Machine-tool builders, and the dealers who keep their machines running, need an AC servo motor that drives a feed axis directly through a pulley or pinion on its shaft. Dealers exchange it on site, so it must fit existing mounts and cables. It hangs on a metal frame in still air of up to 40 °C, among coolant spray and swarf, sometimes with gearbox oil at its flange.

The mount is based on flange FF165: spigot 130 j6, 3.5 mm high, and four 11 mm holes on a 165 mm circle, with M10 bolts put in from the motor's side. The shaft end is plain, 24 k6 × 50 mm. The amplifier feeds three phases from a 300 V link and needs a tacho voltage of 3 V per 1,000 rpm and three rotor position signals. The control needs a 5 V incremental encoder of 2,500 lines, with an index pulse that can be set. The power cable has a MIL-C-5015 plug, insert 22-23, and comes from the shaft side; two signal cables have 12-pin M23 plugs, of which the one for tacho and rotor position is coded at 20°.

The maker builds electric motors in small series. Its largest press is 80 t, and coils are laid in by hand.

| Need | Target or limit |
| --- | --- |
| Yearly volume | 1,500 |
| Lasting torque at standstill | 9.2 N m |
| Peak torque, 0.5 s | 28 N m |
| Top speed | 4,000 rpm |
| Pull across the middle of the shaft end | 1,000 N, including a pulley of up to 10 kg |
| Bearing life at that pull and top speed | 12,000 h |
| Push or pull along the shaft, at rest | 1,000 N |
| Cogging | 2% of lasting torque at most |
| Protection | IP65 |
| Length behind the mounting face | 430 mm at most |
| Width | 155 mm at most |
| Height above the shaft's axis | 140 mm at most |
| Mass | 16 kg at most |

---

**Torque inside the bolt circle**

The mount sets the cross-section. Bolts on a 165 mm circle fit the corners of a 140 mm square, and their heads need room behind the flange. I therefore make the housing square with hollow corners. On the diagonal its surface is 70.8 mm from the axis and the bolt's centre 82.5, which leaves 11.7 mm for an M10 head.

A cast housing would need draft: 1° over 180 mm is 3.1 mm a side, all to be turned out of the bore. An extrusion in 6063-T6 needs none and brings its cooling grooves with it. It is sawn to 180 mm and bored to 125 mm, with 7.5 mm of wall at the middle of each flat.

Inside goes a stack 70 mm long with a 73 mm bore. The rotor measures 71.8 mm over its band, so the gap is 0.6 mm. Lasting torque asks for a shear of 9.2 / (π × 0.0718² × 0.070 / 2) = 16 kPa, which is reasonable without a fan. Ferrite magnets would be simple, but at about 0.4 T remanence against 1.0 T for samarium-cobalt the stack grows to some 175 mm, and the motor passes 430 mm. I take samarium-cobalt.

There are six poles and 18 slots, with 20 turns of two 1.25 mm wires in each coil. Thin wires are easy to lay in by hand. Two phases in series put 240 conductors in the field: 240 × 0.71 T × 0.070 m × 0.036 m gives about 0.43 N m per ampere. Lasting torque then takes 21.5 A and the peak 65 A. At 4,000 rpm the winding generates 0.43 × 419 = 180 V, which leaves margin under 300 V.

Six poles at that speed mean 200 Hz in the iron, so the sheets are M400-50A, 0.5 mm thick. Sheet of 0.35 mm would lose less heat, but needs 200 sheets instead of 140 and a closer die. The cut edge is about 1.4 m: 1,400 × 0.5 × 376 MPa = 263 kN, or 27 t, well inside the press.

Thirty magnets sit in five rows, each row turned 4° from the last, a fifth of a slot pitch, against cogging. At top speed a 13 g magnet pulls outward with 0.013 × 0.034 × 419² = 78 N. A 0.35 mm glass-fibre band holds them at about 15 MPa, without counting the glue.

The heated housing shrinks onto the stack. The loosest fit is 0.16 mm, and I estimate that it still holds 500 N m at 100 °C. A dowel clocks the stack.

**A shaft that carries a pulley**

The 1,000 N acts 49 mm ahead of the front bearing's middle, and the bearings stand 163.5 mm apart. The front one carries 1,000 × 212.5 / 163.5 = 1,300 N, and about 20 N of rotor weight. A 6006, at roughly 13.8 kN rating, would last only some 5,000 h. A 6206, at 20.3 kN, gives (20.3 / 1.32)³ million turns, or about 15,000 h.

The C45 shaft sees 18 MPa of bending at its 24 mm shoulder and at the 28.6 mm circlip groove, and 19 MPa at the 29.4 mm relief beside its collar, before notch effects. Its end also has an M8 centre thread and a 6 mm cross hole. The rotor's middle bows by under 0.01 mm, little against the gap.

The front bearing locates the shaft. A steel ring clamps it with three M6 screws at 2 N m, each pressing with 2 / (0.2 × 0.006) = 1,670 N; together that is five times the push along the shaft. The rear 6205 slides in its bore under three nested wave springs, 195 N in all, because the aluminium housing grows more than the shaft.

**Three signals behind the rear bearing**

The tacho and the rotor position sensor share one wheel on the shaft. Three Hall latches, 40° apart, read a magnet ring through their board. The wheel can be turned after the board is in, which sets the commutation.

A hollow-shaft encoder would save the length of a coupling, but it would sit on the warm shaft and need a torque arm. There is length to spare, so I use a closed encoder driven through a bellows coupling. The coupling bears 0.2 mm of offset. Four pilots lie between the rear shield and the encoder, with up to 0.10, 0.08, 0.08 and 0.04 mm of play, so the encoder can stand half of 0.30 off, or 0.15 mm. A rigid sleeve would put that into the encoder's bearings. The encoder's cover turns in slots to set the index pulse.

**Castings, seals and leads**

The two end shields, the feedback cover, the encoder housing and the plug box have hubs, bosses, ribs or bent passages that bar stock can't give sensibly. At 1,500 a year they are gravity die castings in A356, with draft and 1 mm of stock on the cut faces. The shaft, rotor core, magnet wheel and encoder carrier are turned, the shaft's seats are then ground, and the bearing ring is laser-cut.

Each round joint of the casing has a spigot with a 2 mm O-ring, squeezed by a sixth. The plug box and the plugs seat on O-rings, and the feedback cover's screws have bonded washers. An FKM lip seal faces outward against gearbox oil; at 4,000 rpm it runs at 6.3 m/s.

Three 2.5 mm² leads drop from the power plug through a grommet to the rear winding head. The earth lead ends on a screw under the plug box. A 140 °C cut-out lies on each phase. The plugs, bearings, tacho, encoder and coupling are bought. The M23 plug for tacho and rotor position has its key turned by 20° to suit its cable, so the signal cables can't be swapped.

**Putting it together**

The wound stack goes into the hot housing from the rear, onto a shoulder. The drive-end shield, already carrying its bearing, ring, rotor and seal, closes the front. The rear shield follows with its springs, then tacho, wheel and board. With the commutation set, the feedback cover goes on.

The encoder goes in with its coupling and housing. The coupling's front hub slides along the shaft stub and is clamped last, through a plugged port in the cover, so no thrust is left in it. To change an encoder, that hub's screw is loosened, the encoder housing's four screws are taken out, and two notches take a lever. The plug box's front screws sit under the plug's shoulder and need a ball-ended driver.

**Against the brief**

- Volume: the processes suit 1,500 a year.
- Lasting torque, 9.2 N m: to be tested in still air at 40 °C. Copper loss is about 2 × 21.5² × 0.19 Ω = 176 W, and the machine's frame must carry part of it away. This is a standstill figure; with iron loss I expect only about 7 N m lasting at 4,000 rpm.
- Peak of 28 N m: to be tested, magnets included.
- Speed: the voltage allows 4,000 rpm; running there is to be tested.
- Shaft pull and pulley: met, at 19 MPa of nominal bending in the shaft, or 26 MPa combined with the peak torque; even fourfold at the notches, 104 MPa, it stays under the 250 MPa or so that C45 bears in reversed bending.
- Bearing life: met for fatigue by calculation, about 15,000 h against 12,000 h; how long the grease lasts in a hot motor is to be tested.
- Push or pull along the shaft: met; about 5,000 N of clamping holds the push, which loads the circlip's groove to 1,000 / 64 mm² = 16 MPa, and the shield's web takes the pull at about 1 MPa of shear.
- Cogging: estimated under 1%; to be tested.
- IP65, and tightness to gearbox oil at the flange: to be tested.
- Length: met, 16 + 180 + 42 + 84 + 69 = 391 mm of 430 mm.
- Width: met, 140 mm of 155 mm. Height: met, 125.4 mm of 140 mm, over the power plug's seat.
- Mass: about 14 kg estimated; to be weighed.
- Plugs and signals: met as specified. Flange and shaft end: sizes met, two fits missed. The spigot is drawn to js6 (±0.0125 mm), not j6 (+0.014/−0.011), and the shaft end to 0/+0.015, not k6 (+0.002/+0.015); both drawings must change.

Two weak spots remain at the encoder. With the drawn position tolerances, half of 0.19 mm, the 0.15 mm of play grows to about 0.25 mm at worst, so a few motors may pass the coupling's 0.2 mm; before release the pilots need closer fits, or the coupling more offset. Its seat may also reach about 86 °C before the cut-outs open, so I order it for 100 °C.

design.py (build123d, millimetres) builds the pieces and their assembly, and ends with product, the parts list, where each made piece names the folder of its shop programs. Its other words: bodies: what moves as one, the first standing still; joins: how the copies of a body hold; joints: a tree, each at 0 in the pose drawn; flexible: thin and springy; cables: drawn only; order: each copy with the way it comes from, and how far; show: about six seconds of the product at work; stands: false if it is held, hung or bolted down; mounted: what a wall, door or bench holds; in_place: wound, tied or threaded where it sits; yearly: how many are made in a year; spec: the ratings, loads, sizes and flows of such a product; drives: what moves each axis; tools: tool points with their payload; tolerances: datums, sizes and fits that matter, by piece. Part 1 of 3:

FILE: design.py
"""Six-pole permanent-magnet AC servo motor, frame 093, with tacho feedback and incremental encoder.

The shaft lies along y and the flange's mounting face is y = 0. Round pieces are built along their own z,
which points to the rear; angles are counted as seen from the rear, with 90 on top.
"""
import functools
import math

from build123d import *


# ---- Frame
SQUARE = 140
AXIS_HEIGHT = SQUARE / 2
STOCK = 1  # on the cut faces of the castings
SPIGOT_LENGTH, SPIGOT_PLAY = 7, 0.08
ENCODER_PLAY = 0.02  # on the four pilots from the rear shield to the encoder, which keep the coupling in line
CORD, GROOVE_WIDTH, GROOVE_DEPTH, GROOVE_AT = 2, 2.7, 1.65, 3.4  # greased O-rings on the spigots, squeezed by a sixth
FACE_CORD, FACE_RECESS, BOX_RING, SIGNAL_RING = 1.5, 1.15, 33, 20.5  # O-rings under the plug box and the plugs
PRY_ANGLES, PRY_WIDTH, PRY_REACH, PRY_DEPTH, PRY_CORNER = (65, 245), 10, 3, 1.5, 2  # notches for prising the two covers off
LOCK_WASHER, SEAL_WASHER = 0.5, 1
TIE_CIRCLE = 142
FRONT_TIES, REAR_TIES = (60, 120, 240, 300), (30, 150, 210, 330)
TIE_GRIP, TIE_THREAD = 8, 14
PITCH = {2.5: 0.45, 3: 0.5, 4: 0.7, 6: 1, 8: 1.25}
TAP_DRILL = {2.5: 2.05, 3: 2.5, 4: 3.3, 6: 5, 8: 6.8}
CLEARANCE = {2.5: 2.9, 3: 3.4, 4: 4.5, 6: 6.6}
DRILL_POINT = 140

# ---- Drive-end shield: flange FF165 to IEC 60072, with the FT130 holes as well
FLANGE_THICK, FLANGE_CORNER, FLANGE_PARTING, FLANGE_DRAFT, FLANGE_BEVEL = 16, 11, 6.5, 2, 0.5
RIM_DRAFT, LAND_WIDTH = 6, 62  # behind the parting the rim falls away, but for a land in the middle of each side
PILOT_D, PILOT_HIGH = 130, 3.5
CORNERS = (45, 135, 225, 315)
MOUNT_CIRCLE, MOUNT_HOLE = 165, 11
FACE_CIRCLE, FACE_THREAD, FACE_RELIEF, FACE_SINK = 130, 9, 11.5, 9.5
TIE_SINK, TIE_RELIEF = 14, 18
RECESS_MOUTH, RECESS_ROOT, RECESS_FLOOR = 105.5, 101, 8
JAW_PADS, JAW_PAD_WIDTH, JAW_PAD_HIGH = (30, 150, 270), 21, 0.8
SEAL_BOSS_D, SEAL_AT = 59, 4
SEAL = (30, 52, 7)  # radial lip seal to DIN 3760
JIG_CIRCLE, JIG_ANGLES, JIG_HOLE = 67, (90, 210, 330), 6
JIG_DEPTH = 6
FRONT_BEARING, FRONT_BEARING_AT = (30, 62, 16), 16
FRONT_WEB_BORE, FRONT_WEB_BACK, FRONT_HUB_D = 49, 14, 78
RING_AT = FRONT_BEARING_AT + FRONT_BEARING[2]
FRONT_HUB_END = RING_AT - 0.2  # the ring bears on the bearing, with 2 N m on each screw
RING_CIRCLE, RING_SCREWS, RING_BOSS_D, RING_THICK, RING_D = 76, (30, 150, 270), 15, 4, 90
SPIGOT_INSIDE = 113

# ---- Housing
HOUSING_AT, HOUSING_LENGTH = FLANGE_THICK, 180
ARM_HALF, HOLLOW_RADIUS = 46, 14
FIN_WIDTH, FIN_PITCH, FIN_DEPTH, FINS = 2.2, 6, 4, 3
EXTRUDED_BORE, STATOR_D = 123, 125
LEAD_HOLE, LEAD_BEVEL, LEAD_HOLE_AT, EARTH_AT = 16, 0.7, 171.5, 158  # under the plug box, where the housing is left bare for the earth lug
PLATE_SIZE, PLATE_AT, PLATE_PIN_EDGE = (40, 77, 0.8), (-6, 68), 2.5
PLATE_PIN, PLATE_PIN_LENGTH = 2, 4  # round head grooved pins to ISO 8746

# ---- Stator: 18 slots, three-tier winding, 20 turns of 2 x 1.25 a coil, in star
STACK_AT, STACK, SHEET, STATOR_BORE = 76, 70, 0.5, 73
SHEETS = round(STACK / SHEET)
# The housing goes on at 170 C. The loosest fit, 0.16, leaves 0.045 at 100 C and holds 500 N m; the tightest, 0.31, stresses the housing to 135 MPa
STATOR_SHRINK, SHEET_BAND = 0.2, 0.11
SLOTS, TOOTH, SLOT_MOUTH, SLOT_FROM, SLOT_TO = 18, 6.4, 2.5, 38.5, 52
KEYWAYS, KEYWAY_WIDTH, KEYWAY_FLOOR = (90, 210, 330), 4.1, 59.5
DOWEL_D, DOWEL_LENGTH, DOWEL_AT = 4, 10, 100  # under the rating plate: the top keyway runs onto it and clocks the stack
SLOT_PLAY = 0.1
# A coil is 49 mm2 of copper; its legs outside the stack and its heads have 82 mm2 or more, and aramid paper lies between the phases
HEAD_INSIDE, LEG_OUTSIDE, BAND_INSIDE, HEAD_MIDDLE, HEAD_OUTSIDE = 39.2, 48.8, 49.3, 52.5, 59
HEAD_TIERS = ((4, 13), (13.5, 22.5), (23, 30))
LINKS_OUTSIDE, LINKS_HIGH = 56, 3
SWITCH_SIZE, SWITCH_SPOTS = (12, 7, 4), ((55.5, 110), (55.5, 40), (46, 90))  # radius and angle of the switch on each phase's head

# ---- Rotor: the rows of magnets are stepped through one slot pitch, which leaves under 1% of cogging
POLES, MAGNET_ROWS, MAGNET_ARC, MAGNET_THICK, GLUE = 6, 5, 54, 3.5, 0.05
ROW_STEP = 360 / SLOTS / MAGNET_ROWS
CORE_D, CORE_LIP_D, CORE_END, CORE_BORE, CORE_PRESS = 64, 67, 3, 32, 0.04
CORE_AT, CORE_LENGTH = STACK_AT - CORE_END, STACK + 2 * CORE_END
BAND = 0.35

# ---- Rear shield
REAR_AT = HOUSING_AT + HOUSING_LENGTH
REAR_PLATE, REAR_LENGTH, NECK_D, TIE_BOSS_D = 4, 42, 131, 12
PAD_ANGLES, PAD_WIDTH, PAD_FLAT = (67.5, 112.5), 31, 65.8
PLUG_FLAT, FEEDBACK_PLUG_AT = 64.5, 21.5
NECK_INSIDE, REAR_WEB, REAR_HUB_D, REAR_HUB_END, REAR_SHAFT_HOLE = 119, 7, 64, -17, 34
REAR_BEARING, REAR_FLOOR = (25, 52, 15), 2  # 6205
WAVE_WASHERS, WAVE_THICK, WAVE_ROOM = 3, 0.5, 3  # nested; each is pressed from 4 to 2 and gives 65 N at 950 MPa, 195 N in all
REAR_BEARING_END = REAR_AT + REAR_FLOOR - WAVE_ROOM
REAR_BEARING_AT = REAR_BEARING_END - REAR_BEARING[2]
COVER_REGISTER, COVER_CIRCLE, COVER_THREAD = 123, 109, 11
COVER_SEAT = REAR_LENGTH - SPIGOT_LENGTH - 0.3

# ---- Tacho and rotor position sensor: one wheel carries the tacho's rotor and the magnet ring, and is turned on the shaft to set the commutation
TACHO_D, TACHO_BORE, TACHO_LENGTH, TACHO_FLANGE_D, TACHO_FLANGE = 70, 50, 16, 88, 3
TACHO_AT, TACHO_SEAT, TACHO_JOURNAL, TACHO_RING_D, POST_BOSS_D = 206, 16, 20, 77, 9
POST_CIRCLE, POST_ANGLES, POST_LENGTH, POST_THREAD = 80, (30, 150, 270), 16, 6
BOARD_D, BOARD_HOLE, BOARD_THICK, BOARD_NOTCH = 92, 28, 1.6, (24, 26)
BOARD_AT = REAR_AT + TACHO_SEAT + TACHO_FLANGE + POST_LENGTH
BOARD_TURN = PAD_ANGLES[0] - 90
HEADER_X, HEADER_PITCH, HEADER_OFFSET, HEADER_HIGH, OUT_WAYS, TACHO_WAYS = 36, 2, 0.55, 6, 10, 4  # JST PH
TRACK_RING, HALL_ANGLES = (36, 50, 3), (230, 270, 310)
WHEEL_BORE, WHEEL_D, WHEEL_DISC, WHEEL_HUB_D, WHEEL_LENGTH, WHEEL_NOSE, WHEEL_STEP = 16, 52, 3, 26, 42, 0.5, 1.5
WHEEL_AT, WHEEL_SCREW_AT, WHEEL_SCREWS, WHEEL_SCREW_LENGTH, WHEEL_GROOVE = TACHO_AT - WHEEL_NOSE, 37, (0, 90), 5, (15, 5)
TRACK_AT = WHEEL_NOSE + TACHO_LENGTH + WHEEL_STEP + WHEEL_DISC

# ---- Feedback cover
COVER_AT = REAR_AT + REAR_LENGTH
BELL_D, BELL_END_D, BELL_LENGTH, COVER_LENGTH = 131, 126, 38, 84
THROAT_D, COVER_RIB_D = 92, 108
RIBS, RIB_TOP, RIB_FLANK = 12, 2.6, 9
BELL_INSIDE, COVER_WALL, COVER_BOSS_D, COVER_SINK, COVER_SINK_DEPTH = 116.5, 4.5, 13, 8, 5.5
THROAT_REGISTER, THROAT_RING, CAP_CIRCLE = 72, 16, 81
PORT_THREAD, PORT_FACE, PORT_SPOT, PORT_PAD = 8, 48, 15, 18

# ---- Encoder, in a ribbed housing that is turned in its slots to set the index pulse
CAP_AT, CAP_TURN, CAP_SLOT_ARC = COVER_AT + COVER_LENGTH, 5, 5.5
CAP_FLANGE, CAP_LENGTH, CAP_D, CAP_END_D = 11, 69, 63, 60
CAP_PLUG_AT, CAP_FLAT, CAP_PAD_WIDTH = 52.5, 29.5, 26
CAP_REGISTER, CAP_INSIDE, CAP_INSIDE_END, CAP_FLOOR = 55, 53.5, 50.5, 4
CARRIER_D, CARRIER_THICK, CARRIER_PILOT, CARRIER_CIRCLE, CARRIER_SCREWS = 70, 5, 2, 62, (30, 150, 270)
CARRIER_AT = CAP_AT - SPIGOT_LENGTH - CARRIER_THICK
ENCODER_D, ENCODER_LENGTH, ENCODER_PILOT, ENCODER_CIRCLE, ENCODER_SCREWS = 50, 34, 30, 40, (90, 210, 330)
ENCODER_AT, ENCODER_SHAFT_D, ENCODER_SHAFT_OUT = CARRIER_AT + CARRIER_THICK + CARRIER_PILOT, 6, 18
# Bellows coupling: its front hub slides along the stub as the encoder goes on, and is clamped last, free of thrust, through the port
COUPLING_AT, COUPLING_D, COUPLING_LENGTH, COUPLING_HUB = 280.5, 25, 31, 10
CLAMP_OFFSET, CLAMP_SEAT, CLAMP_SLIT, CLAMP_AT = 9, 3, 1, 4.5
PORT_AT = COUPLING_AT + CLAMP_AT - COVER_AT

# ---- Shaft: end 24 k6 x 50 to DIN 748, centre hole DS M8 to DIN 332
END_D, END_LENGTH, END_FILLET = 24, 50, 1
CENTRE_MOUTH, CENTRE_THREAD, CENTRE_DEPTH = 13.2, 19, 25
CROSS_HOLE, CROSS_HOLE_AT, SHAFT_TURN = 6, -28, -5
SEAT_FIT, SLIDE_FIT = 0.01, 0.02
COLLAR_D, SHANK_D, STUB_D, STUB_AT, SHAFT_END = 36, 31, 10, 256, 292
RELIEF_WIDTH, RELIEF_DEPTH = 2, 0.3
FRONT_CLIP, REAR_CLIP = (28.6, 1.5), (23.9, 1.2)  # groove and thickness of the DIN 471 circlips

# ---- Plug box and power plug: box receptacle MS3102 22-23 to MIL-C-5015, thread 1 3/8-18, eight contacts of size 12
BOX_AT, BOX_BASE, BOX_FOOT, BOX_WIDTH, BOX_BACK, BOX_HIGH = 168, 41, 6.7, 40.4, 18, 53.7
BOX_DRAFT, FOOT_DRAFT, BOX_EDGE = 1, 0.6, 4
BOX_FACE, BOX_FACE_THICK, BOX_PLUG_HEIGHT = -26.5, 6.5, 34.5
FLUTE_AT, FLUTE_RADIUS, FLUTE_TOP = (22, 20), 11.5, 30.5
BOX_WELL, BOX_MOUTH, BOX_ROOF = 28.6, 26, 3.5
POWER_FLANGE, POWER_FLANGE_THICK, POWER_CORNER, POWER_HOLES = 41.3, 4.5, 4.5, 31.75
POWER_THREAD, POWER_BORE, POWER_LENGTH = 34.9, 30.5, 23
POWER_BARREL, POWER_BARREL_LENGTH, POWER_CUTOUT, POWER_CUTOUT_DEPTH, POWER_CUTOUT_WALL = 31.75, 7.1, 32.5, 7.5, 2
POWER_PIN_CIRCLE, POWER_PIN_TURN, POWER_PIN_TIP, EARTH_PIN_TIP = 15.5, 26, 17, 20

# ---- Signal plugs: M23 x 1, 12 pins of 1.0, for a cut-out of 20
SIGNAL_FLANGE, SIGNAL_FLANGE_THICK, SIGNAL_CORNER, SIGNAL_HOLES = 25, 2.5, 2.6, 19.8
SIGNAL_THREAD, SIGNAL_NECK, SIGNAL_BORE, SIGNAL_LENGTH = 23, 21.4, 19.4, 22.5
SIGNAL_HOLE, SIGNAL_BODY, SIGNAL_BODY_LENGTH, SIGNAL_INSERT, SIGNAL_PIN_TAIL, SHELL_LIP = 20, 19.8, 3.5, 12, 6, 1
FEEDBACK_CODING = 20  # the feedback plug's key is turned to its pins, so that the encoder's cable won't go in


# ---------------------------------------------------------------- helpers
def polar(radius, angle):
    return radius * math.cos(math.radians(angle)), radius * math.sin(math.radians(angle))


def on_circle(diameter, angles):
    return [polar(diameter / 2, a) for a in angles]


def on_square(pitch):
    return [(x * pitch / 2, y * pitch / 2) for x, y in ((1, 1), (-1, 1), (-1, -1), (1, -1))]


def slope(angle):
    return math.tan(math.radians(angle))


def rounded(points, closed=True):
    """The corners as (x, y, radius of the arc that ends there): a corner with a third number becomes an arc, positive to the left."""
    path = []
    for k, p in enumerate(points):
        if len(p) == 2 or not closed and k in (0, len(points) - 1):
            path.append((p[0], p[1], 0))
            continue
        corner = Vector(p[:2])
        back, on = ((Vector(q[:2]) - corner).normalized() for q in (points[k - 1], points[(k + 1) % len(points)]))
        reach = p[2] / math.tan(math.acos(back.dot(on)) / 2)
        start, end = corner + back * reach, corner + on * reach
        path += [(start.X, start.Y, 0), (end.X, end.Y, math.copysign(p[2], on.cross(back).Z))]
    return path


def outline(points, plane=Plane.XY):
    """A closed outline; a third number rounds that corner."""
    path = rounded(points)
    with BuildSketch(plane) as sketch:
        with BuildLine():
            for a, b in zip(path, path[1:] + path[:1]):
                RadiusArc(a[:2], b[:2], -b[2]) if b[2] else Line(a[:2], b[:2])
        make_face()
    return sketch.sketch


def turned(points, arc=360):
    """A body of revolution about z from (radius, z) corners."""
    with BuildPart() as body:
        revolve(outline(points, Plane.XZ), Axis.Z, arc)
    return body.part


def ring(bore, outside, start, end):
    return turned([(bore / 2, start), (outside / 2, start), (outside / 2, end), (bore / 2, end)])


def drill_depth(size, thread):
    return thread + 3 * PITCH[size]


def drill_tip(diameter):
    return diameter / 2 / slope(DRILL_POINT / 2)


def drilled(diameter, depth):
    """A blind hole, from z = 0 downward."""
    return turned([(0, 0), (diameter / 2, 0), (diameter / 2, -depth), (0, -depth - drill_tip(diameter))])


def tapped(size, thread):
    """A blind tapped hole, from z = 0 downward."""
    core, depth = TAP_DRILL[size], drill_depth(size, thread)
    return turned([(0, 0), (size / 2, 0), (size / 2, -thread), (core / 2, -thread), (core / 2, -depth), (0, -depth - drill_tip(core))])


def facing(origin, way):
    """A place whose z points the given way."""
    return Location(Plane(origin, z_dir=way))


def radial(angle, distance, z):
    """A place on the side of a round piece: its z points outward, its y along the axis."""
    return Location(Plane((*polar(distance, angle), z), x_dir=(*polar(1, angle + 90), 0), z_dir=(*polar(1, angle), 0)))


def spigot(register, root, way, play=SPIGOT_PLAY):
    """Contour of a sealed spigot from its end to its root, with the lead-in for the bore."""
    r, end = (register - play) / 2, root + way * SPIGOT_LENGTH
    return [(r - 0.4, end), (r, end - way), (r, root)]


def groove(register, root, way):
    middle = root + way * GROOVE_AT
    return ring(register - 2 * GROOVE_DEPTH, register + 2, middle - GROOVE_WIDTH / 2, middle + GROOVE_WIDTH / 2)


def face_recess(bore):
    """The seat of an O-ring in a face, from z = 0 downward: the faces close metal to metal."""
    return ring(0, bore + 2 * FACE_CORD, -FACE_RECESS, 0)


def pry_notches(rim):
    """What is cut from a cover's joint face at z = 0, at a rim of that diameter"""
    with BuildPart() as notches:
        with BuildSketch():
            with PolarLocations(rim / 2, len(PRY_ANGLES), PRY_ANGLES[0]):
                RectangleRounded(2 * PRY_REACH, PRY_WIDTH, PRY_CORNER)
        extrude(amount=PRY_DEPTH)
    return notches.part


def gusset(root, start, end):
    """A drafted rib along +x; start and end are (radius of its crest, z)."""
    with BuildPart() as rib:
        sections = []
        for crest, z in (start, end):
            foot = RIB_TOP / 2 + (crest - root) * slope(RIB_FLANK)
            sections.append(outline([(root, -foot), (crest, -RIB_TOP / 2), (crest, RIB_TOP / 2), (root, foot)], Plane.XY.offset(z)))
        loft(sections, ruled=True)
    return rib.part


def pad(width, root, start, end, flare=0):
    """A flat, drafted pad along +x; start and end are (distance of its face, z)."""
    with BuildPart() as block:
        sections = []
        for face, z in (start, end):
            half = width / 2 - (z - start[1]) * slope(1)
            foot = half + (face - root) * slope(flare)
            sections.append(outline([(root, -foot), (face, -half), (face, half), (root, foot)], Plane.XY.offset(z)))
        loft(sections, ruled=True)
    return block.part


def cross_corners(side):
    """The frame's outline, with a hollow at each corner; side gives the corners along the side at +x."""
    quarter = [*side, (ARM_HALF, ARM_HALF, HOLLOW_RADIUS)]
    turns = ((1, 0), (0, 1), (-1, 0), (0, -1))
    return [(p[0] * c - p[1] * s, p[0] * s + p[1] * c, *p[2:]) for c, s in turns for p in quarter]


# ---------------------------------------------------------------- drive-end shield
FRONT_REAR_FACE = [(SPIGOT_INSIDE / 2 - 2, FLANGE_THICK + SPIGOT_LENGTH), *spigot(STATOR_D, FLANGE_THICK, 1), (SQUARE * 0.7, FLANGE_THICK)]
FRONT_BEARING_SEAT = [((RING_CIRCLE + RING_BOSS_D) / 2 + 2, FRONT_HUB_END), (FRONT_BEARING[1] / 2 + 0.5, FRONT_HUB_END), (FRONT_BEARING[1] / 2, FRONT_HUB_END - 0.5),
                      (FRONT_BEARING[1] / 2, FRONT_BEARING_AT), (FRONT_WEB_BORE / 2, FRONT_BEARING_AT), (FRONT_WEB_BORE / 2, SEAL_AT + SEAL[2] - 1)]
FRONT_MOUNTING_FACE = [(RECESS_ROOT / 2, -PILOT_HIGH), (PILOT_D / 2 - 0.5, -PILOT_HIGH), (PILOT_D / 2, 0.5 - PILOT_HIGH), (PILOT_D / 2, 0), (SQUARE * 0.7, 0)]
FRONT_SEAL_SEAT = [(SEAL[1] / 2 + 0.7, SEAL_AT - 0.5), (SEAL[1] / 2, SEAL_AT + 0.9), (SEAL[1] / 2, SEAL_AT + SEAL[2]), (FRONT_WEB_BORE / 2 - 2, SEAL_AT + SEAL[2])]


@functools.cache
def front_shield_casting():
    front, back = -PILOT_HIGH - STOCK, FLANGE_THICK + STOCK
    hub, rim = FRONT_HUB_END + STOCK, back + SPIGOT_LENGTH
    with BuildPart() as casting:
        with BuildSketch(Plane.XY.offset(FLANGE_PARTING)) as plate:
            RectangleRounded(SQUARE, SQUARE, FLANGE_CORNER)
        with BuildSketch(Plane.XY.offset(FLANGE_PARTING)) as lands:
            Rectangle(SQUARE, LAND_WIDTH)
            Rectangle(LAND_WIDTH, SQUARE)
        extrude(plate.sketch, back - FLANGE_PARTING, taper=RIM_DRAFT)
        extrude(lands.sketch, back - FLANGE_PARTING, taper=FLANGE_DRAFT)
        extrude(plate.sketch, -FLANGE_PARTING - STOCK, taper=FLANGE_DRAFT)
        add(ring(0, SPIGOT_INSIDE + 6, front, rim), mode=Mode.SUBTRACT)
        add(turned([(SEAL[1] / 2 - STOCK, SEAL_AT), (SEAL_BOSS_D / 2, SEAL_AT, 1.5), (SEAL_BOSS_D / 2 + 0.7, RECESS_FLOOR, 1.5), (RECESS_ROOT / 2, RECESS_FLOOR, 4),
                    (RECESS_MOUTH / 2, front), (PILOT_D / 2 + STOCK, front), (PILOT_D / 2 + STOCK + 0.2, 0), (STATOR_D / 2 + STOCK + 0.3, FLANGE_THICK),
                    (STATOR_D / 2 + STOCK, rim), (SPIGOT_INSIDE / 2, rim), (SPIGOT_INSIDE / 2 - 0.5, FRONT_WEB_BACK, 3), (FRONT_HUB_D / 2 + 0.6, FRONT_WEB_BACK, 3),
                    (FRONT_HUB_D / 2, hub), (FRONT_BEARING[1] / 2 - STOCK, hub), (FRONT_BEARING[1] / 2 - STOCK - 0.5, FRONT_BEARING_AT + STOCK),
                    (FRONT_WEB_BORE / 2 - STOCK + 0.2, FRONT_BEARING_AT + STOCK), (FRONT_WEB_BORE / 2 - STOCK, SEAL_AT + SEAL[2])]))
        with PolarLocations(0, len(JAW_PADS), JAW_PADS[0]):
            add(jaw_pad())
        with BuildSketch(Plane.XY.offset(FRONT_WEB_BACK - 1)) as ribs:  # behind the web
            with PolarLocations((FRONT_HUB_D + SPIGOT_INSIDE) / 4, 6):
                Rectangle((SPIGOT_INSIDE - FRONT_HUB_D) / 2 + 4, 5)
        extrude(ribs.sketch, 8, taper=3)
        with Locations(*on_circle(RING_CIRCLE, RING_SCREWS)):  # bosses for the bearing ring's screws
            add(turned([(0, FRONT_WEB_BACK - 1), (RING_BOSS_D / 2 + 0.6, FRONT_WEB_BACK - 1), (RING_BOSS_D / 2, hub), (0, hub)]))
    return casting.part


def jaw_pad():
    """One of the three pads in the recess on which the chuck grips."""
    front = -PILOT_HIGH - STOCK
    with BuildPart() as jaw:
        add(turned([(RECESS_ROOT / 2 - 7, RECESS_FLOOR + 0.6), (RECESS_ROOT / 2 - 4, RECESS_FLOOR - 0.2), (RECESS_ROOT / 2 - JAW_PAD_HIGH - 0.2, RECESS_FLOOR - 1, 3),
                    (RECESS_MOUTH / 2 - JAW_PAD_HIGH, front), (RECESS_MOUTH / 2 + 2, front), (RECESS_MOUTH / 2 + 2, RECESS_FLOOR + 0.6)]))
        flanks = [(-JAW_PAD_WIDTH / 2, front - 1), (JAW_PAD_WIDTH / 2, front - 1), (JAW_PAD_WIDTH / 2 + 0.8, RECESS_FLOOR + 1), (-JAW_PAD_WIDTH / 2 - 0.8, RECESS_FLOOR + 1)]
        extrude(outline(flanks, Plane.YZ), SQUARE / 2, dir=(1, 0, 0), mode=Mode.INTERSECT)
    return jaw.part


def make_drive_end_shield():
    with BuildPart() as shield:
        add(front_shield_casting())
        for contour, clear in ((FRONT_REAR_FACE, 40), (FRONT_MOUNTING_FACE, -10)):
            add(turned([*contour, (contour[-1][0], clear), (contour[0][0], clear)]), mode=Mode.SUBTRACT)
        for contour, clear in ((FRONT_BEARING_SEAT, 40), (FRONT_SEAL_SEAT, -10)):
            add(turned([*contour, (0, contour[-1][1]), (0, clear), (contour[0][0], clear)]), mode=Mode.SUBTRACT)
        add(groove(STATOR_D, FLANGE_THICK, 1), mode=Mode.SUBTRACT)
        chamfer(shield.faces().filter_by(Plane.XY).filter_by_position(Axis.Z, -0.01, 0.01)[0].outer_wire().edges(), FLANGE_BEVEL)
        with Locations(*on_circle(MOUNT_CIRCLE, CORNERS)):
            Hole(MOUNT_HOLE / 2)
        with Locations(*on_circle(TIE_CIRCLE, FRONT_TIES + REAR_TIES)):
            add(ring(0, TIE_RELIEF, -PILOT_HIGH, 0), mode=Mode.SUBTRACT)
            add(ring(0, TIE_SINK, -PILOT_HIGH, FLANGE_THICK - TIE_GRIP), mode=Mode.SUBTRACT)
            Hole(CLEARANCE[6] / 2)
        with Locations(*[facing((x, y, 0), (0, 0, -1)) for x, y in on_circle(FACE_CIRCLE, CORNERS)]):
            add(ring(0, FACE_RELIEF, 0, PILOT_HIGH), mode=Mode.SUBTRACT)
            add([tapped(8, FACE_THREAD), turned([(0, 0), (FACE_SINK / 2, 0), (0, -FACE_SINK / 2)])], mode=Mode.SUBTRACT)
        with Locations(*[facing((x, y, RECESS_FLOOR), (0, 0, -1)) for x, y in on_circle(JIG_CIRCLE, JIG_ANGLES)]):
            add(drilled(JIG_HOLE, JIG_DEPTH), mode=Mode.SUBTRACT)
        with Locations(*[(x, y, FRONT_HUB_END) for x, y in on_circle(RING_CIRCLE, RING_SCREWS)]):
            add(tapped(6, TIE_THREAD), mode=Mode.SUBTRACT)
    return shield.part


def make_bearing_ring():
    with BuildPart() as clamp:
        with BuildSketch():
            Circle(RING_D / 2)
            Circle(FRONT_WEB_BORE / 2, mode=Mode.SUBTRACT)
            with Locations(*on_circle(RING_CIRCLE, RING_SCREWS)):
                Circle(CLEARANCE[6] / 2, mode=Mode.SUBTRACT)
        extrude(amount=RING_THICK)
    return clamp.part


# ---------------------------------------------------------------- housing
HOUSING_FRONT_BORE = [(STATOR_D / 2 + 0.6, 0), (STATOR_D / 2, 1.5), (STATOR_D / 2, SPIGOT_LENGTH + 1), (EXTRUDED_BORE / 2 - 0.5, SPIGOT_LENGTH + 1)]
HOUSING_REAR_BORE = [(STATOR_D / 2 + 0.6, HOUSING_LENGTH), (STATOR_D / 2, HOUSING_LENGTH - 1.5), (STATOR_D / 2, STACK_AT - HOUSING_AT),
                     (EXTRUDED_BORE / 2 - 0.5, STACK_AT - HOUSING_AT)]
PLATE_PINS = [(0, way * (PLATE_SIZE[1] / 2 - PLATE_PIN_EDGE)) for way in (-1, 1)]
HOUSING_PIN_HOLES = [(-PLATE_AT[0] - x, PLATE_AT[1] + y - HOUSING_AT) for x, y in PLATE_PINS]
HOUSING_BOX_HOLES = [(x, BOX_AT + y - HOUSING_AT) for x, y in on_square(POWER_HOLES)]
BOX_THREAD = 6.2


@functools.cache
def housing_section():
    top, gap, half = SQUARE / 2, FIN_PITCH - FIN_WIDTH, []
    for k in reversed(range(FINS)):
        outer = ARM_HALF - FIN_WIDTH - k * FIN_PITCH
        half += [(top, outer - gap, 0.9), (top - FIN_DEPTH, outer - gap, 1.5), (top - FIN_DEPTH, outer, 1.5), (top, outer, 0.9)]
    half.append((top, ARM_HALF, 0.9))
    return outline(cross_corners([(x, -y, r) for x, y, r in reversed(half)] + half))


def make_housing():
    top = SQUARE / 2
    bore = turned([(0, 0), *HOUSING_FRONT_BORE[:-1], (EXTRUDED_BORE / 2, HOUSING_FRONT_BORE[-1][1]), (EXTRUDED_BORE / 2, HOUSING_REAR_BORE[-1][1]),
                   *HOUSING_REAR_BORE[-2::-1], (0, HOUSING_LENGTH)])
    ends = [facing((x, y, z), (0, 0, way)) for angles, z, way in ((FRONT_TIES, 0, -1), (REAR_TIES, HOUSING_LENGTH, 1)) for x, y in on_circle(TIE_CIRCLE, angles)]
    on_top = [*[(spot, tapped(3, BOX_THREAD)) for spot in HOUSING_BOX_HOLES], *[(spot, drilled(PLATE_PIN, PLATE_PIN_LENGTH)) for spot in HOUSING_PIN_HOLES],
              ((0, LEAD_HOLE_AT - HOUSING_AT), turned([(0, 0), (LEAD_HOLE / 2 + LEAD_BEVEL, 0), (LEAD_HOLE / 2, -LEAD_BEVEL), (LEAD_HOLE / 2, -12), (0, -12)])),
              ((0, DOWEL_AT - HOUSING_AT), ring(0, DOWEL_D, -12, 0)), ((0, EARTH_AT - HOUSING_AT), ring(0, 4, -12, 0))]
    with BuildPart() as housing:
        extrude(housing_section(), HOUSING_LENGTH, dir=(0, 0, 1))
        add([bore, *[place * tapped(6, TIE_THREAD) for place in ends], *[facing((x, top, z), (0, 1, 0)) * hole for (x, z), hole in on_top]], mode=Mode.SUBTRACT)
    return housing.part


def make_grommet():
    bore, neck, wall = 12.5 / 2, LEAD_HOLE / 2, (SQUARE - STATOR_D) / 2 + 0.5
    with BuildPart() as grommet:
        add(turned([(bore, 1, 0.8), (neck + 1.5, 1), (neck + 1.5, 0), (neck, 0), (neck, -wall), (neck + 0.8, -wall), (neck, -wall - 1.3), (bore, -wall - 1.3, 0.8)]))
    return grommet.part


def make_rating_plate():
    with BuildPart() as plate:
        with BuildSketch():
            RectangleRounded(*PLATE_SIZE[:2], 0.5)
            with Locations(*PLATE_PINS):
                Circle(PLATE_PIN / 2 + 0.1, mode=Mode.SUBTRACT)
        extrude(amount=PLATE_SIZE[2])
    return plate.part


def make_plate_pin():
    with BuildPart() as pin:
        add(turned([(0, -PLATE_PIN_LENGTH), (0.8, -PLATE_PIN_LENGTH), (PLATE_PIN / 2, 0.5 - PLATE_PIN_LENGTH), (PLATE_PIN / 2, 0), (1.8, 0), (1.8, 1.3, 1.2), (0, 1.3)]))
    return pin.part


# ---------------------------------------------------------------- stator
def slot_side(radius):
    """The point on a slot's flank at that radius, for the slot along +x."""
    return polar(radius, 180 / SLOTS - math.degrees(math.asin(TOOTH / 2 / radius)))


def slot_corners(mouth=True):
    half = [(*slot_side(SLOT_FROM), 0.6), (*slot_side(SLOT_TO), 2)]
    if mouth:
        half = [(STATOR_BORE / 2 - 1, SLOT_MOUTH / 2), (STATOR_BORE / 2 + 1, SLOT_MOUTH / 2)] + half
    return [(p[0], -p[1], *p[2:]) for p in half] + half[::-1]


def keyway_corners():
    half, outside = KEYWAY_WIDTH / 2, STATOR_D / 2 + 1
    return [(KEYWAY_FLOOR, -half, 0.4), (outside, -half), (outside, half), (KEYWAY_FLOOR, half, 0.4)]


def make_stator_lamination():
    with BuildPart() as lamination:
        with BuildSketch():
            Circle((STATOR_D + STATOR_SHRINK) / 2)
            Circle(STATOR_BORE / 2, mode=Mode.SUBTRACT)
            with PolarLocations(0, SLOTS):
                add(outline(slot_corners()), mode=Mode.SUBTRACT)
            with PolarLocations(0, len(KEYWAYS), KEYWAYS[0]):
                add(outline(keyway_corners()), mode=Mode.SUBTRACT)
        extrude(amount=SHEET)
    return lamination.part


def coil_head(tier):
    """The end turns of one coil, which spans three slots; the two lower tiers pass behind the other coils' legs."""
    low, high = HEAD_TIERS[tier]
    half = 1.5 * 360 / SLOTS + 7
    with BuildPart() as head:
        with BuildSketch(Plane.XY.offset(low)) as plan:
            Circle(HEAD_MIDDLE if tier == 2 else HEAD_OUTSIDE)
            Circle(HEAD_INSIDE, mode=Mode.SUBTRACT)
            add(sector(HEAD_OUTSIDE + 1, half), mode=Mode.INTERSECT)
            if tier < 2:
                add(sector(BAND_INSIDE, half - 16), mode=Mode.SUBTRACT)
            fillet(plan.vertices(), 2.6)
        extrude(amount=high - low)
        fillet(head.edges().group_by(Axis.Z)[-1], 2)
    return head.part


def sector(radius, half):
    with BuildSketch() as sketch:
        Circle(radius)
        add(outline([(0, 0), polar(2 * radius, -half), (3 * radius, 0), polar(2 * radius, half)]), mode=Mode.INTERSECT)
    return sketch.sketch


def make_stator_winding():
    pitch, parts = 360 / SLOTS, []
    with BuildSketch() as bundle:
        add(outline(slot_corners(mouth=False)))
        offset(amount=-SLOT_PLAY)
    with BuildSketch() as taped:  # outside the stack the wires are drawn together
        add(bundle.sketch)
        Circle(LEG_OUTSIDE, mode=Mode.INTERSECT)
    for tier, (low, high) in enumerate(HEAD_TIERS):
        head, slack = coil_head(tier), HEAD_TIERS[0][0] - 1
        leg = [Pos(0, 0, -slack) * extrude(bundle.sketch, STACK + 2 * slack, dir=(0, 0, 1)), Pos(0, 0, -low - 1) * extrude(taped.sketch, STACK + 2 * low + 2, dir=(0, 0, 1))]
        coil = [*[Rot(0, 0, side * 1.5 * pitch) * part for side in (-1, 1) for part in leg], Pos(0, 0, STACK) * head, Rot(180, 0, 0) * head]
        parts += [Rot(0, 0, (2 * tier + 0.5) * pitch + pair * 720 / POLES) * part for pair in range(POLES // 2) for part in coil]
    for (_, below), (above, _) in zip(HEAD_TIERS, HEAD_TIERS[1:]):  # paper between the phases
        paper = ring(2 * BAND_INSIDE + 0.6, 2 * HEAD_MIDDLE - 1.2, below, above)
        parts += [Pos(0, 0, STACK) * paper, Rot(180, 0, 0) * paper]
    end = STACK + HEAD_TIERS[2][1] - 0.2  # links between the coils and the star point, laced to the rear head
    with BuildPart() as winding:
        add([*parts, ring(2 * HEAD_MIDDLE - 2, 2 * LINKS_OUTSIDE, end - LINKS_HIGH, end)])
    return winding.part


def make_thermal_switch():
    with BuildPart() as switch:
        Box(*SWITCH_SIZE, align=(Align.CENTER, Align.CENTER, Align.MIN))
        fillet(switch.edges().filter_by(Axis.Y), 1.5)
    return switch.part


# ---------------------------------------------------------------- rotor
SEAL_TRACK, FRONT_SEAT, CORE_SEAT, REAR_SEAT = SEAL[0] - SLIDE_FIT, FRONT_BEARING[0] + SEAT_FIT, CORE_BORE + CORE_PRESS, REAR_BEARING[0] + SEAT_FIT
WHEEL_SEAT, STUB_SEAT = WHEEL_BORE - SLIDE_FIT, STUB_D - SLIDE_FIT
SHAFT_FRONT = [(END_D / 2 - 1, -END_LENGTH), (END_D / 2, 1 - END_LENGTH), (END_D / 2, 0, END_FILLET), (SEAL_TRACK / 2 - 0.6, 0), (SEAL_TRACK / 2, 1.6),
               (SEAL_TRACK / 2, FRONT_BEARING_AT - 1), (FRONT_SEAT / 2, FRONT_BEARING_AT - 0.5), (FRONT_SEAT / 2, RING_AT),
               (COLLAR_D / 2 - 0.3, RING_AT), (COLLAR_D / 2, RING_AT + 0.3), (COLLAR_D / 2, CORE_AT)]
SHAFT_REAR = [(STUB_SEAT / 2 - 1, SHAFT_END), (STUB_SEAT / 2, SHAFT_END - 1.7), (STUB_SEAT / 2, STUB_AT),
              (WHEEL_SEAT / 2 - 0.5, STUB_AT), (WHEEL_SEAT / 2, STUB_AT - 0.5), (WHEEL_SEAT / 2, WHEEL_AT),
              (REAR_SEAT / 2 - 0.5, WHEEL_AT), (REAR_SEAT / 2, WHEEL_AT - 1.5), (REAR_SEAT / 2, REAR_BEARING_AT),
              (SHANK_D / 2 - 0.3, REAR_BEARING_AT), (SHANK_D / 2, REAR_BEARING_AT - 0.3), (SHANK_D / 2, CORE_AT + CORE_LENGTH + 2),
              (CORE_SEAT / 2, CORE_AT + CORE_LENGTH), (CORE_SEAT / 2, CORE_AT), (COLLAR_D / 2, CORE_AT)]
# Grooves as (root diameter, from, to): two for circlips, five where the grinding wheel runs out, one that takes the marks of the wheel's screws
SHAFT_GROOVES = [(FRONT_CLIP[0], FRONT_BEARING_AT - FRONT_CLIP[1] - 0.1, FRONT_BEARING_AT),
                 (FRONT_BEARING[0] - 2 * RELIEF_DEPTH, RING_AT - RELIEF_WIDTH, RING_AT),
                 (CORE_BORE - 2 * RELIEF_DEPTH, CORE_AT, CORE_AT + RELIEF_WIDTH),
                 (REAR_BEARING[0] - 2 * RELIEF_DEPTH, REAR_BEARING_AT, REAR_BEARING_AT + RELIEF_WIDTH),
                 (REAR_CLIP[0], REAR_BEARING_END, REAR_BEARING_END + REAR_CLIP[1] + 0.1),
                 (WHEEL_BORE - 2 * RELIEF_DEPTH, WHEEL_AT, WHEEL_AT + RELIEF_WIDTH),
                 (WHEEL_GROOVE[0], WHEEL_AT + WHEEL_SCREW_AT - WHEEL_GROOVE[1] / 2, WHEEL_AT + WHEEL_SCREW_AT + WHEEL_GROOVE[1] / 2),
                 (STUB_D - 2 * RELIEF_DEPTH, STUB_AT, STUB_AT + RELIEF_WIDTH)]
STUB_CENTRE = 4  # 60 degree centre hole


def make_shaft():
    cone = (CENTRE_MOUTH - 8) / 2 / slope(30)
    with BuildPart() as shaft:
        add(turned([(CENTRE_MOUTH / 2, -END_LENGTH), *SHAFT_FRONT, *SHAFT_REAR[-2::-1], (STUB_CENTRE / 2, SHAFT_END),
                    (0, SHAFT_END - STUB_CENTRE / 2 / slope(30)), (0, CENTRE_THREAD - END_LENGTH), (8 / 2, CENTRE_THREAD - END_LENGTH), (8 / 2, cone - END_LENGTH)]))
        with Locations(facing((0, 0, -END_LENGTH), (0, 0, -1))):
            add(drilled(TAP_DRILL[8], CENTRE_DEPTH), mode=Mode.SUBTRACT)
        for root, start, end in SHAFT_GROOVES:
            add(ring(root, COLLAR_D + 2, start, end), mode=Mode.SUBTRACT)
        with Locations(facing((0, 0, CROSS_HOLE_AT), (1, 0, 0))):
            Hole(CROSS_HOLE / 2)
    return shaft.part


CORE_OUTSIDE = [(CORE_D / 2 - 0.5, CORE_LENGTH), (CORE_D / 2, CORE_LENGTH - 0.5), (CORE_D / 2, CORE_END, 0.4), (CORE_LIP_D / 2, CORE_END), (CORE_LIP_D / 2, 0)]
CORE_INSIDE = [(CORE_BORE / 2 + 0.5, CORE_LENGTH), (CORE_BORE / 2, CORE_LENGTH - 0.5), (CORE_BORE / 2, 1), (CORE_BORE / 2 + 0.5, 0)]


def make_rotor_core():
    with BuildPart() as core:
        add(turned(CORE_OUTSIDE + CORE_INSIDE[::-1]))
    return core.part


def make_magnet():
    inside, length = CORE_D / 2 + GLUE, STACK / MAGNET_ROWS
    with BuildPart() as magnet:
        add(turned([(inside + 0.4, 0), (inside + MAGNET_THICK, 0), (inside + MAGNET_THICK, length), (inside, length), (inside, 0.4)], MAGNET_ARC))
    return magnet.part


def make_rotor_band():
    inside = CORE_D + 2 * (GLUE + MAGNET_THICK)
    with BuildPart() as band:
        add(ring(inside, inside + 2 * BAND, 0, STACK))
    return band.part


# ---------------------------------------------------------------- rear shield
REAR_FRONT_FACE = [(SPIGOT_INSIDE / 2 - 2, -SPIGOT_LENGTH), *spigot(STATOR_D, 0, -1), (SQUARE * 0.62, 0)]
REAR_BEARING_SEAT = [(REAR_HUB_D / 2 + 2, REAR_HUB_END), (REAR_BEARING[1] / 2 + 0.7, REAR_HUB_END), (REAR_BEARING[1] / 2 + SEAT_FIT, REAR_HUB_END + 0.7),
                     (REAR_BEARING[1] / 2 + SEAT_FIT, REAR_FLOOR), (REAR_SHAFT_HOLE / 2 - 1, REAR_FLOOR)]
REAR_COVER_SEAT = [(NECK_D / 2 + 3, REAR_LENGTH), (COVER_REGISTER / 2 + 0.6, REAR_LENGTH), (COVER_REGISTER / 2, REAR_LENGTH - 1.5), (COVER_REGISTER / 2, COVER_SEAT),
                   (COVER_CIRCLE / 2 - 6.5, COVER_SEAT)]
REAR_TACHO_SEAT = [(TACHO_FLANGE_D / 2 + 2, TACHO_SEAT), (TACHO_D / 2 + 0.5, TACHO_SEAT), (TACHO_D / 2, TACHO_SEAT - 0.5), (TACHO_D / 2, REAR_WEB + 2),
                   (TACHO_D / 2 - 3, REAR_WEB + 2)]
POST_HOLES = on_circle(POST_CIRCLE, [a + BOARD_TURN for a in POST_ANGLES])


@functools.cache
def rear_shield_casting():
    end, rim, hub, seat = REAR_LENGTH + STOCK, -SPIGOT_LENGTH - STOCK, REAR_HUB_END - STOCK, TACHO_SEAT + STOCK
    lean = (end - REAR_PLATE) * slope(1)
    with BuildPart() as casting:
        plate = outline(cross_corners([(SQUARE / 2, -ARM_HALF, 2), (SQUARE / 2, ARM_HALF, 2)]), Plane.XY.offset(-STOCK))
        extrude(plate, REAR_PLATE + STOCK, dir=(0, 0, 1), taper=2)
        add(ring(0, NECK_INSIDE + 2, rim, end), mode=Mode.SUBTRACT)
        add(turned([(REAR_SHAFT_HOLE / 2, REAR_FLOOR - STOCK), (REAR_BEARING[1] / 2 - STOCK - 0.5, REAR_FLOOR - STOCK), (REAR_BEARING[1] / 2 - STOCK, hub),
                    (REAR_HUB_D / 2, hub), (REAR_HUB_D / 2 + 0.6, REAR_FLOOR, 3), (SPIGOT_INSIDE / 2 - 0.4, REAR_FLOOR, 3), (SPIGOT_INSIDE / 2, rim),
                    (STATOR_D / 2 + STOCK, rim), (STATOR_D / 2 + STOCK + 0.3, 0), (NECK_D / 2, REAR_PLATE - 1), (NECK_D / 2 - lean, end),
                    (NECK_INSIDE / 2 + lean, end), (NECK_INSIDE / 2, REAR_WEB, 3), (TACHO_RING_D / 2 + 0.4, REAR_WEB, 2), (TACHO_RING_D / 2, seat),
                    (TACHO_D / 2 - STOCK, seat), (TACHO_D / 2 - STOCK - 0.4, REAR_WEB, 1.5), (REAR_SHAFT_HOLE / 2 + 0.3, REAR_WEB)]))
        for angle in PAD_ANGLES:
            add(Rot(0, 0, angle) * pad(PAD_WIDTH, NECK_INSIDE / 2 + 1.5, (PAD_FLAT, REAR_PLATE - 1), (PAD_FLAT - lean, end)))
        with BuildSketch(Plane.XY.offset(REAR_PLATE - 1)):
            for angle in REAR_TIES:
                with Locations(polar(TIE_CIRCLE / 2 - 2.5, angle)):
                    SlotOverall(TIE_BOSS_D + 5, TIE_BOSS_D, rotation=angle)
        extrude(amount=TIE_GRIP - REAR_PLATE + 1, taper=2)
        with Locations(*POST_HOLES):  # bosses for the board's posts
            add(turned([(0, REAR_WEB - 1), (POST_BOSS_D / 2 + 0.4, REAR_WEB - 1), (POST_BOSS_D / 2, seat), (0, seat)]))
        with BuildSketch(Plane.XY.offset(REAR_WEB - 1)):  # bosses for the cover's screws
            with PolarLocations(COVER_CIRCLE / 2 + 1.5, len(CORNERS), CORNERS[0]):
                SlotOverall(14, 11)
        extrude(amount=COVER_SEAT + STOCK - REAR_WEB + 1, taper=1)
    return casting.part

def make_rear_shield():
    with BuildPart() as shield:
        add(rear_shield_casting())
        add(turned([*REAR_FRONT_FACE, (REAR_FRONT_FACE[-1][0], -20), (REAR_FRONT_FACE[0][0], -20)]), mode=Mode.SUBTRACT)
        for contour, clear in ((REAR_BEARING_SEAT, -20), (REAR_COVER_SEAT, 50), (REAR_TACHO_SEAT, 20)):
            add(turned([*contour, (0, contour[-1][1]), (0, clear), (contour[0][0], clear)]), mode=Mode.SUBTRACT)
        add(groove(STATOR_D, 0, -1), mode=Mode.SUBTRACT)
        with Locations(*on_circle(TIE_CIRCLE, REAR_TIES)):
            Hole(CLEARANCE[6] / 2)
        with Locations(*[(x, y, COVER_SEAT) for x, y in on_circle(COVER_CIRCLE, CORNERS)]):
            add(tapped(4, COVER_THREAD), mode=Mode.SUBTRACT)
        with Locations(*[(x, y, TACHO_SEAT) for x, y in POST_HOLES]):
            add(tapped(3, POST_THREAD), mode=Mode.SUBTRACT)
        with Locations(radial(PAD_ANGLES[0], PLUG_FLAT, FEEDBACK_PLUG_AT)):  # seat of the feedback plug
            add(plug_seat(PAD_WIDTH + 4, REAR_LENGTH), mode=Mode.SUBTRACT)
    return shield.part


SEAT_AHEAD, SEAT_CORNER, SEAT_DEPTH = SIGNAL_FLANGE / 2 + 2, 4, 8


def plug_seat(width, length):
    """What is cut away for a signal plug: a flat that runs out to the rear, its bore, the O-ring's recess and four threads."""
    with BuildPart() as seat:
        with BuildSketch():
            with Locations((0, length / 2 - SEAT_AHEAD)):
                RectangleRounded(width, length, SEAT_CORNER)
        extrude(amount=15)
        add([drilled(SIGNAL_HOLE, SEAT_DEPTH), face_recess(SIGNAL_RING)])
        with Locations(*on_square(SIGNAL_HOLES)):
            add(ring(0, 2.5, -8, 0))
    return seat.part


# ---------------------------------------------------------------- feedback cover
COVER_FRONT_FACE = [(COVER_CIRCLE / 2 - 8, -SPIGOT_LENGTH), *spigot(COVER_REGISTER, 0, -1, ENCODER_PLAY), (BELL_D / 2 + 2, 0)]
COVER_THROAT = [(THROAT_D / 2 + 2, COVER_LENGTH), (THROAT_REGISTER / 2 + 0.6, COVER_LENGTH), (THROAT_REGISTER / 2, COVER_LENGTH - 1.5),
                (THROAT_REGISTER / 2, COVER_LENGTH - THROAT_RING - 1)]
PORT = facing((PORT_FACE, CLAMP_OFFSET, PORT_AT), (1, 0, 0))


@functools.cache
def feedback_cover_casting():
    rim, end, inside = -SPIGOT_LENGTH - STOCK, COVER_LENGTH + STOCK, THROAT_D / 2 - COVER_WALL
    with BuildPart() as casting:
        add(turned([(BELL_INSIDE / 2, rim), (COVER_REGISTER / 2 + STOCK, rim), (COVER_REGISTER / 2 + STOCK + 0.2, -STOCK), (BELL_D / 2, -STOCK),
                    (BELL_END_D / 2, BELL_LENGTH, 1.5), (THROAT_D / 2 + 0.8, BELL_LENGTH, 2), (THROAT_D / 2, end), (THROAT_REGISTER / 2 - STOCK - 0.4, end),
                    (THROAT_REGISTER / 2 - STOCK, COVER_LENGTH - THROAT_RING), (inside, COVER_LENGTH - THROAT_RING - 3, 3),
                    (inside + 0.8, BELL_LENGTH - COVER_WALL, 3), (BELL_INSIDE / 2 - 0.8, BELL_LENGTH - COVER_WALL, 3)]))
        with PolarLocations(0, RIBS):
            add(gusset(THROAT_D / 2 - 2, (COVER_RIB_D / 2, BELL_LENGTH - 1), (THROAT_D / 2 - 0.1, COVER_LENGTH)))
        with Locations(*on_circle(COVER_CIRCLE, CORNERS)):  # bosses for the screws
            add(turned([(0, rim), (COVER_BOSS_D / 2 - 0.8, rim), (COVER_BOSS_D / 2, BELL_LENGTH - 2), (0, BELL_LENGTH - 2)]))
        add(port_pad())
    return casting.part


def port_pad():
    with BuildPart() as block:
        with Locations((0, CLAMP_OFFSET, 0)):
            add(pad(PORT_PAD, THROAT_D / 2 - 8, (PORT_FACE + STOCK, BELL_LENGTH - 1), (PORT_FACE + STOCK - 0.4, PORT_AT + PORT_PAD / 2)))
        add(ring(0, THROAT_D - COVER_WALL, 0, COVER_LENGTH), mode=Mode.SUBTRACT)
    return block.part


def make_feedback_cover():
    with BuildPart() as cover:
        add(feedback_cover_casting())
        add(turned([*COVER_FRONT_FACE, (COVER_FRONT_FACE[-1][0], -10), (COVER_FRONT_FACE[0][0], -10)]), mode=Mode.SUBTRACT)
        add(turned([*COVER_THROAT, (0, COVER_THROAT[-1][1]), (0, 90), (COVER_THROAT[0][0], 90)]), mode=Mode.SUBTRACT)
        add(groove(COVER_REGISTER, 0, -1), mode=Mode.SUBTRACT)
        with Locations(*[(x, y, BELL_LENGTH) for x, y in on_circle(COVER_CIRCLE, CORNERS)]):
            CounterBoreHole(CLEARANCE[4] / 2, COVER_SINK / 2, COVER_SINK_DEPTH)
        with Locations(*[(x, y, COVER_LENGTH) for x, y in on_circle(CAP_CIRCLE, CORNERS)]):
            add(tapped(4, COVER_THREAD), mode=Mode.SUBTRACT)
        with Locations(PORT):
            add([ring(0, PORT_SPOT, 0, 10), ring(0, PORT_THREAD, -12, 0)], mode=Mode.SUBTRACT)
        add(pry_notches(BELL_D), mode=Mode.SUBTRACT)
    return cover.part


# ---------------------------------------------------------------- encoder housing
CAP_FRONT_FACE = [(CAP_INSIDE / 2 - 1, -SPIGOT_LENGTH), *spigot(THROAT_REGISTER, 0, -1, ENCODER_PLAY), (THROAT_D / 2 + 2, 0)]
CAP_BORE = [(CAP_REGISTER / 2 + 0.5, -SPIGOT_LENGTH), (CAP_REGISTER / 2, 0.5 - SPIGOT_LENGTH), (CAP_REGISTER / 2, CARRIER_PILOT + 1 - SPIGOT_LENGTH),
            (CAP_INSIDE / 2 - 1, CARRIER_PILOT + 1 - SPIGOT_LENGTH)]


@functools.cache
def encoder_housing_casting():
    rim = -SPIGOT_LENGTH - STOCK
    with BuildPart() as casting:
        add(turned([(0, rim), (THROAT_REGISTER / 2 + STOCK, rim), (THROAT_REGISTER / 2 + STOCK + 0.2, -STOCK), (THROAT_D / 2, -STOCK),
                    (THROAT_D / 2 - 0.3, CAP_FLANGE, 0.6), (CAP_D / 2, CAP_FLANGE, 2), (CAP_END_D / 2, CAP_LENGTH, 1), (0, CAP_LENGTH)]))
        with PolarLocations(0, RIBS - 1, 90 + 360 / RIBS, 360 - 360 / RIBS):
            add(gusset(CAP_END_D / 2 - 2, (THROAT_D / 2 - 0.9, CAP_FLANGE - 0.5), (CAP_END_D / 2 - 0.1, CAP_LENGTH - 1.2)))
        add(Rot(0, 0, 90) * pad(CAP_PAD_WIDTH + 2, CAP_FLAT - 9, (CAP_FLAT + 2 * STOCK, CAP_FLANGE - 1), (CAP_FLAT + STOCK - 0.2, CAP_LENGTH - 1.5), flare=38))
        add(turned([(0, rim), (CAP_INSIDE / 2, rim), (CAP_INSIDE_END / 2, CAP_LENGTH - CAP_FLOOR, 3), (0, CAP_LENGTH - CAP_FLOOR)]), mode=Mode.SUBTRACT)
    return casting.part


def make_encoder_housing():
    with BuildPart() as cap:
        add(encoder_housing_casting())
        add(turned([*CAP_FRONT_FACE, (CAP_FRONT_FACE[-1][0], -10), (CAP_FRONT_FACE[0][0], -10)]), mode=Mode.SUBTRACT)
        add(turned([*CAP_BORE, (0, CAP_BORE[-1][1]), (0, CAP_BORE[0][1])]), mode=Mode.SUBTRACT)
        add(groove(THROAT_REGISTER, 0, -1), mode=Mode.SUBTRACT)
        with BuildSketch():  # slots for the screws
            for angle in CORNERS:
                SlotArc(Edge.make_circle(CAP_CIRCLE / 2, start_angle=angle - CAP_SLOT_ARC, end_angle=angle + CAP_SLOT_ARC), CLEARANCE[4])
        extrude(amount=CAP_FLANGE, mode=Mode.SUBTRACT)
        with Locations(*[facing((x, y, -SPIGOT_LENGTH), (0, 0, -1)) for x, y in on_circle(CARRIER_CIRCLE, CARRIER_SCREWS)]):
            add(tapped(3, POST_THREAD), mode=Mode.SUBTRACT)
        with Locations(radial(90, CAP_FLAT, CAP_PLUG_AT)):
            add(plug_seat(CAP_PAD_WIDTH, CAP_LENGTH), mode=Mode.SUBTRACT)
        add(pry_notches(THROAT_D), mode=Mode.SUBTRACT)
    return cap.part


CARRIER_OUTSIDE = [((CAP_REGISTER - ENCODER_PLAY) / 2 - 0.4, CARRIER_THICK + CARRIER_PILOT), ((CAP_REGISTER - ENCODER_PLAY) / 2, CARRIER_THICK + CARRIER_PILOT - 0.4),
                   ((CAP_REGISTER - ENCODER_PLAY) / 2, CARRIER_THICK, 0.4), (CARRIER_D / 2 - 0.3, CARRIER_THICK), (CARRIER_D / 2, CARRIER_THICK - 0.3), (CARRIER_D / 2, 0)]
CARRIER_INSIDE = [(ENCODER_PILOT / 2 + 0.5, CARRIER_THICK + CARRIER_PILOT), (ENCODER_PILOT / 2, CARRIER_THICK + CARRIER_PILOT - 0.5), (ENCODER_PILOT / 2, 0)]
CARRIER_HOLES = on_circle(CARRIER_CIRCLE, CARRIER_SCREWS) + on_circle(ENCODER_CIRCLE, ENCODER_SCREWS)


def make_encoder_carrier():
    with BuildPart() as carrier:
        add(turned(CARRIER_OUTSIDE + CARRIER_INSIDE[::-1]))
        with Locations(*CARRIER_HOLES):
            Hole(CLEARANCE[3] / 2)
    return carrier.part


def make_encoder():
    pilot = (ENCODER_PILOT - ENCODER_PLAY) / 2
    with BuildPart() as encoder:
        add(turned([(ENCODER_SHAFT_D / 2 + 0.03, -4), (pilot - 0.5, -4), (pilot, -3.5), (pilot, 0), (ENCODER_D / 2, 0), (ENCODER_D / 2, ENCODER_LENGTH, 2),
                    (0, ENCODER_LENGTH), (0, 15.5), (ENCODER_SHAFT_D / 2 + 0.03, 15.5), (ENCODER_SHAFT_D / 2 + 0.03, 8.05), (5.05, 8.05), (5.05, 4.95),
                    (ENCODER_SHAFT_D / 2 + 0.03, 4.95)]))
        with Locations(*on_circle(ENCODER_CIRCLE, ENCODER_SCREWS)):
            add(ring(0, 3, 0, 7), mode=Mode.SUBTRACT)
    return encoder.part


def make_encoder_shaft():
    r = (ENCODER_SHAFT_D - SLIDE_FIT) / 2
    with BuildPart() as shaft:
        add(turned([(0, -ENCODER_SHAFT_OUT), (r - 0.4, -ENCODER_SHAFT_OUT), (r, 0.4 - ENCODER_SHAFT_OUT), (r, 5), (5, 5), (5, 8), (r, 8), (r, 15), (0, 15)]))
    return shaft.part


CLAMP_SCREWS = [facing((CLAMP_SEAT, CLAMP_OFFSET, z), (1, 0, 0)) for z in (CLAMP_AT, COUPLING_LENGTH - CLAMP_AT)]


def clamp_hub(bore):
    """A slit hub from z = 0, with a closed collar for the bellows"""
    r, slit = COUPLING_D / 2, COUPLING_HUB - 1.2
    with BuildPart() as hub:
        add(turned([(bore / 2 + 0.8, 0), (r - 0.5, 0), (r, 0.5), (r, COUPLING_HUB), (bore / 2, COUPLING_HUB), (bore / 2, 0.8)]))
        Box(CLAMP_SLIT, r, slit, align=(Align.CENTER, Align.MIN, Align.MIN), mode=Mode.SUBTRACT)
        with Locations((0, 0, slit)):
            Box(COUPLING_D, r, 0.6, align=(Align.CENTER, Align.MIN, Align.MAX), mode=Mode.SUBTRACT)
        with Locations(CLAMP_SCREWS[0]):
            add([ring(0, 6, 0, r), ring(0, CLEARANCE[3], -CLAMP_SEAT, 0), ring(0, 3, -r, -CLAMP_SEAT)], mode=Mode.SUBTRACT)
    return hub.part


def make_bellows_coupling():
    folds, root, crest, skin = 4, 8, 11.5, 0.6  # the skin is measured along the radius
    pitch = (COUPLING_LENGTH - 2 * COUPLING_HUB) / folds
    wave = [(crest if k % 2 else root, COUPLING_HUB + k * pitch / 2) for k in range(2 * folds + 1)]
    with BuildPart() as coupling:
        add(clamp_hub(ENCODER_SHAFT_D))
        mirror(about=Plane.XY.offset(COUPLING_LENGTH / 2), mode=Mode.REPLACE)
        add([clamp_hub(STUB_D), turned(wave + [(r - skin, z) for r, z in wave[::-1]])])
    return coupling.part


# ---------------------------------------------------------------- tacho and rotor position sensor
def make_tacho_stator():
    flange, r = REAR_AT + TACHO_SEAT - TACHO_AT, (TACHO_D - SPIGOT_PLAY) / 2
    with BuildPart() as stator:
        add(turned([(TACHO_BORE / 2, 0), (r - 0.5, 0), (r, 0.5), (r, flange), (TACHO_FLANGE_D / 2, flange), (TACHO_FLANGE_D / 2, flange + TACHO_FLANGE),
                    (r, flange + TACHO_FLANGE), (r, TACHO_LENGTH, 2), (TACHO_BORE / 2, TACHO_LENGTH, 2)]))
        with Locations(*on_circle(POST_CIRCLE, POST_ANGLES)):
            Hole(CLEARANCE[3] / 2)
    return stator.part
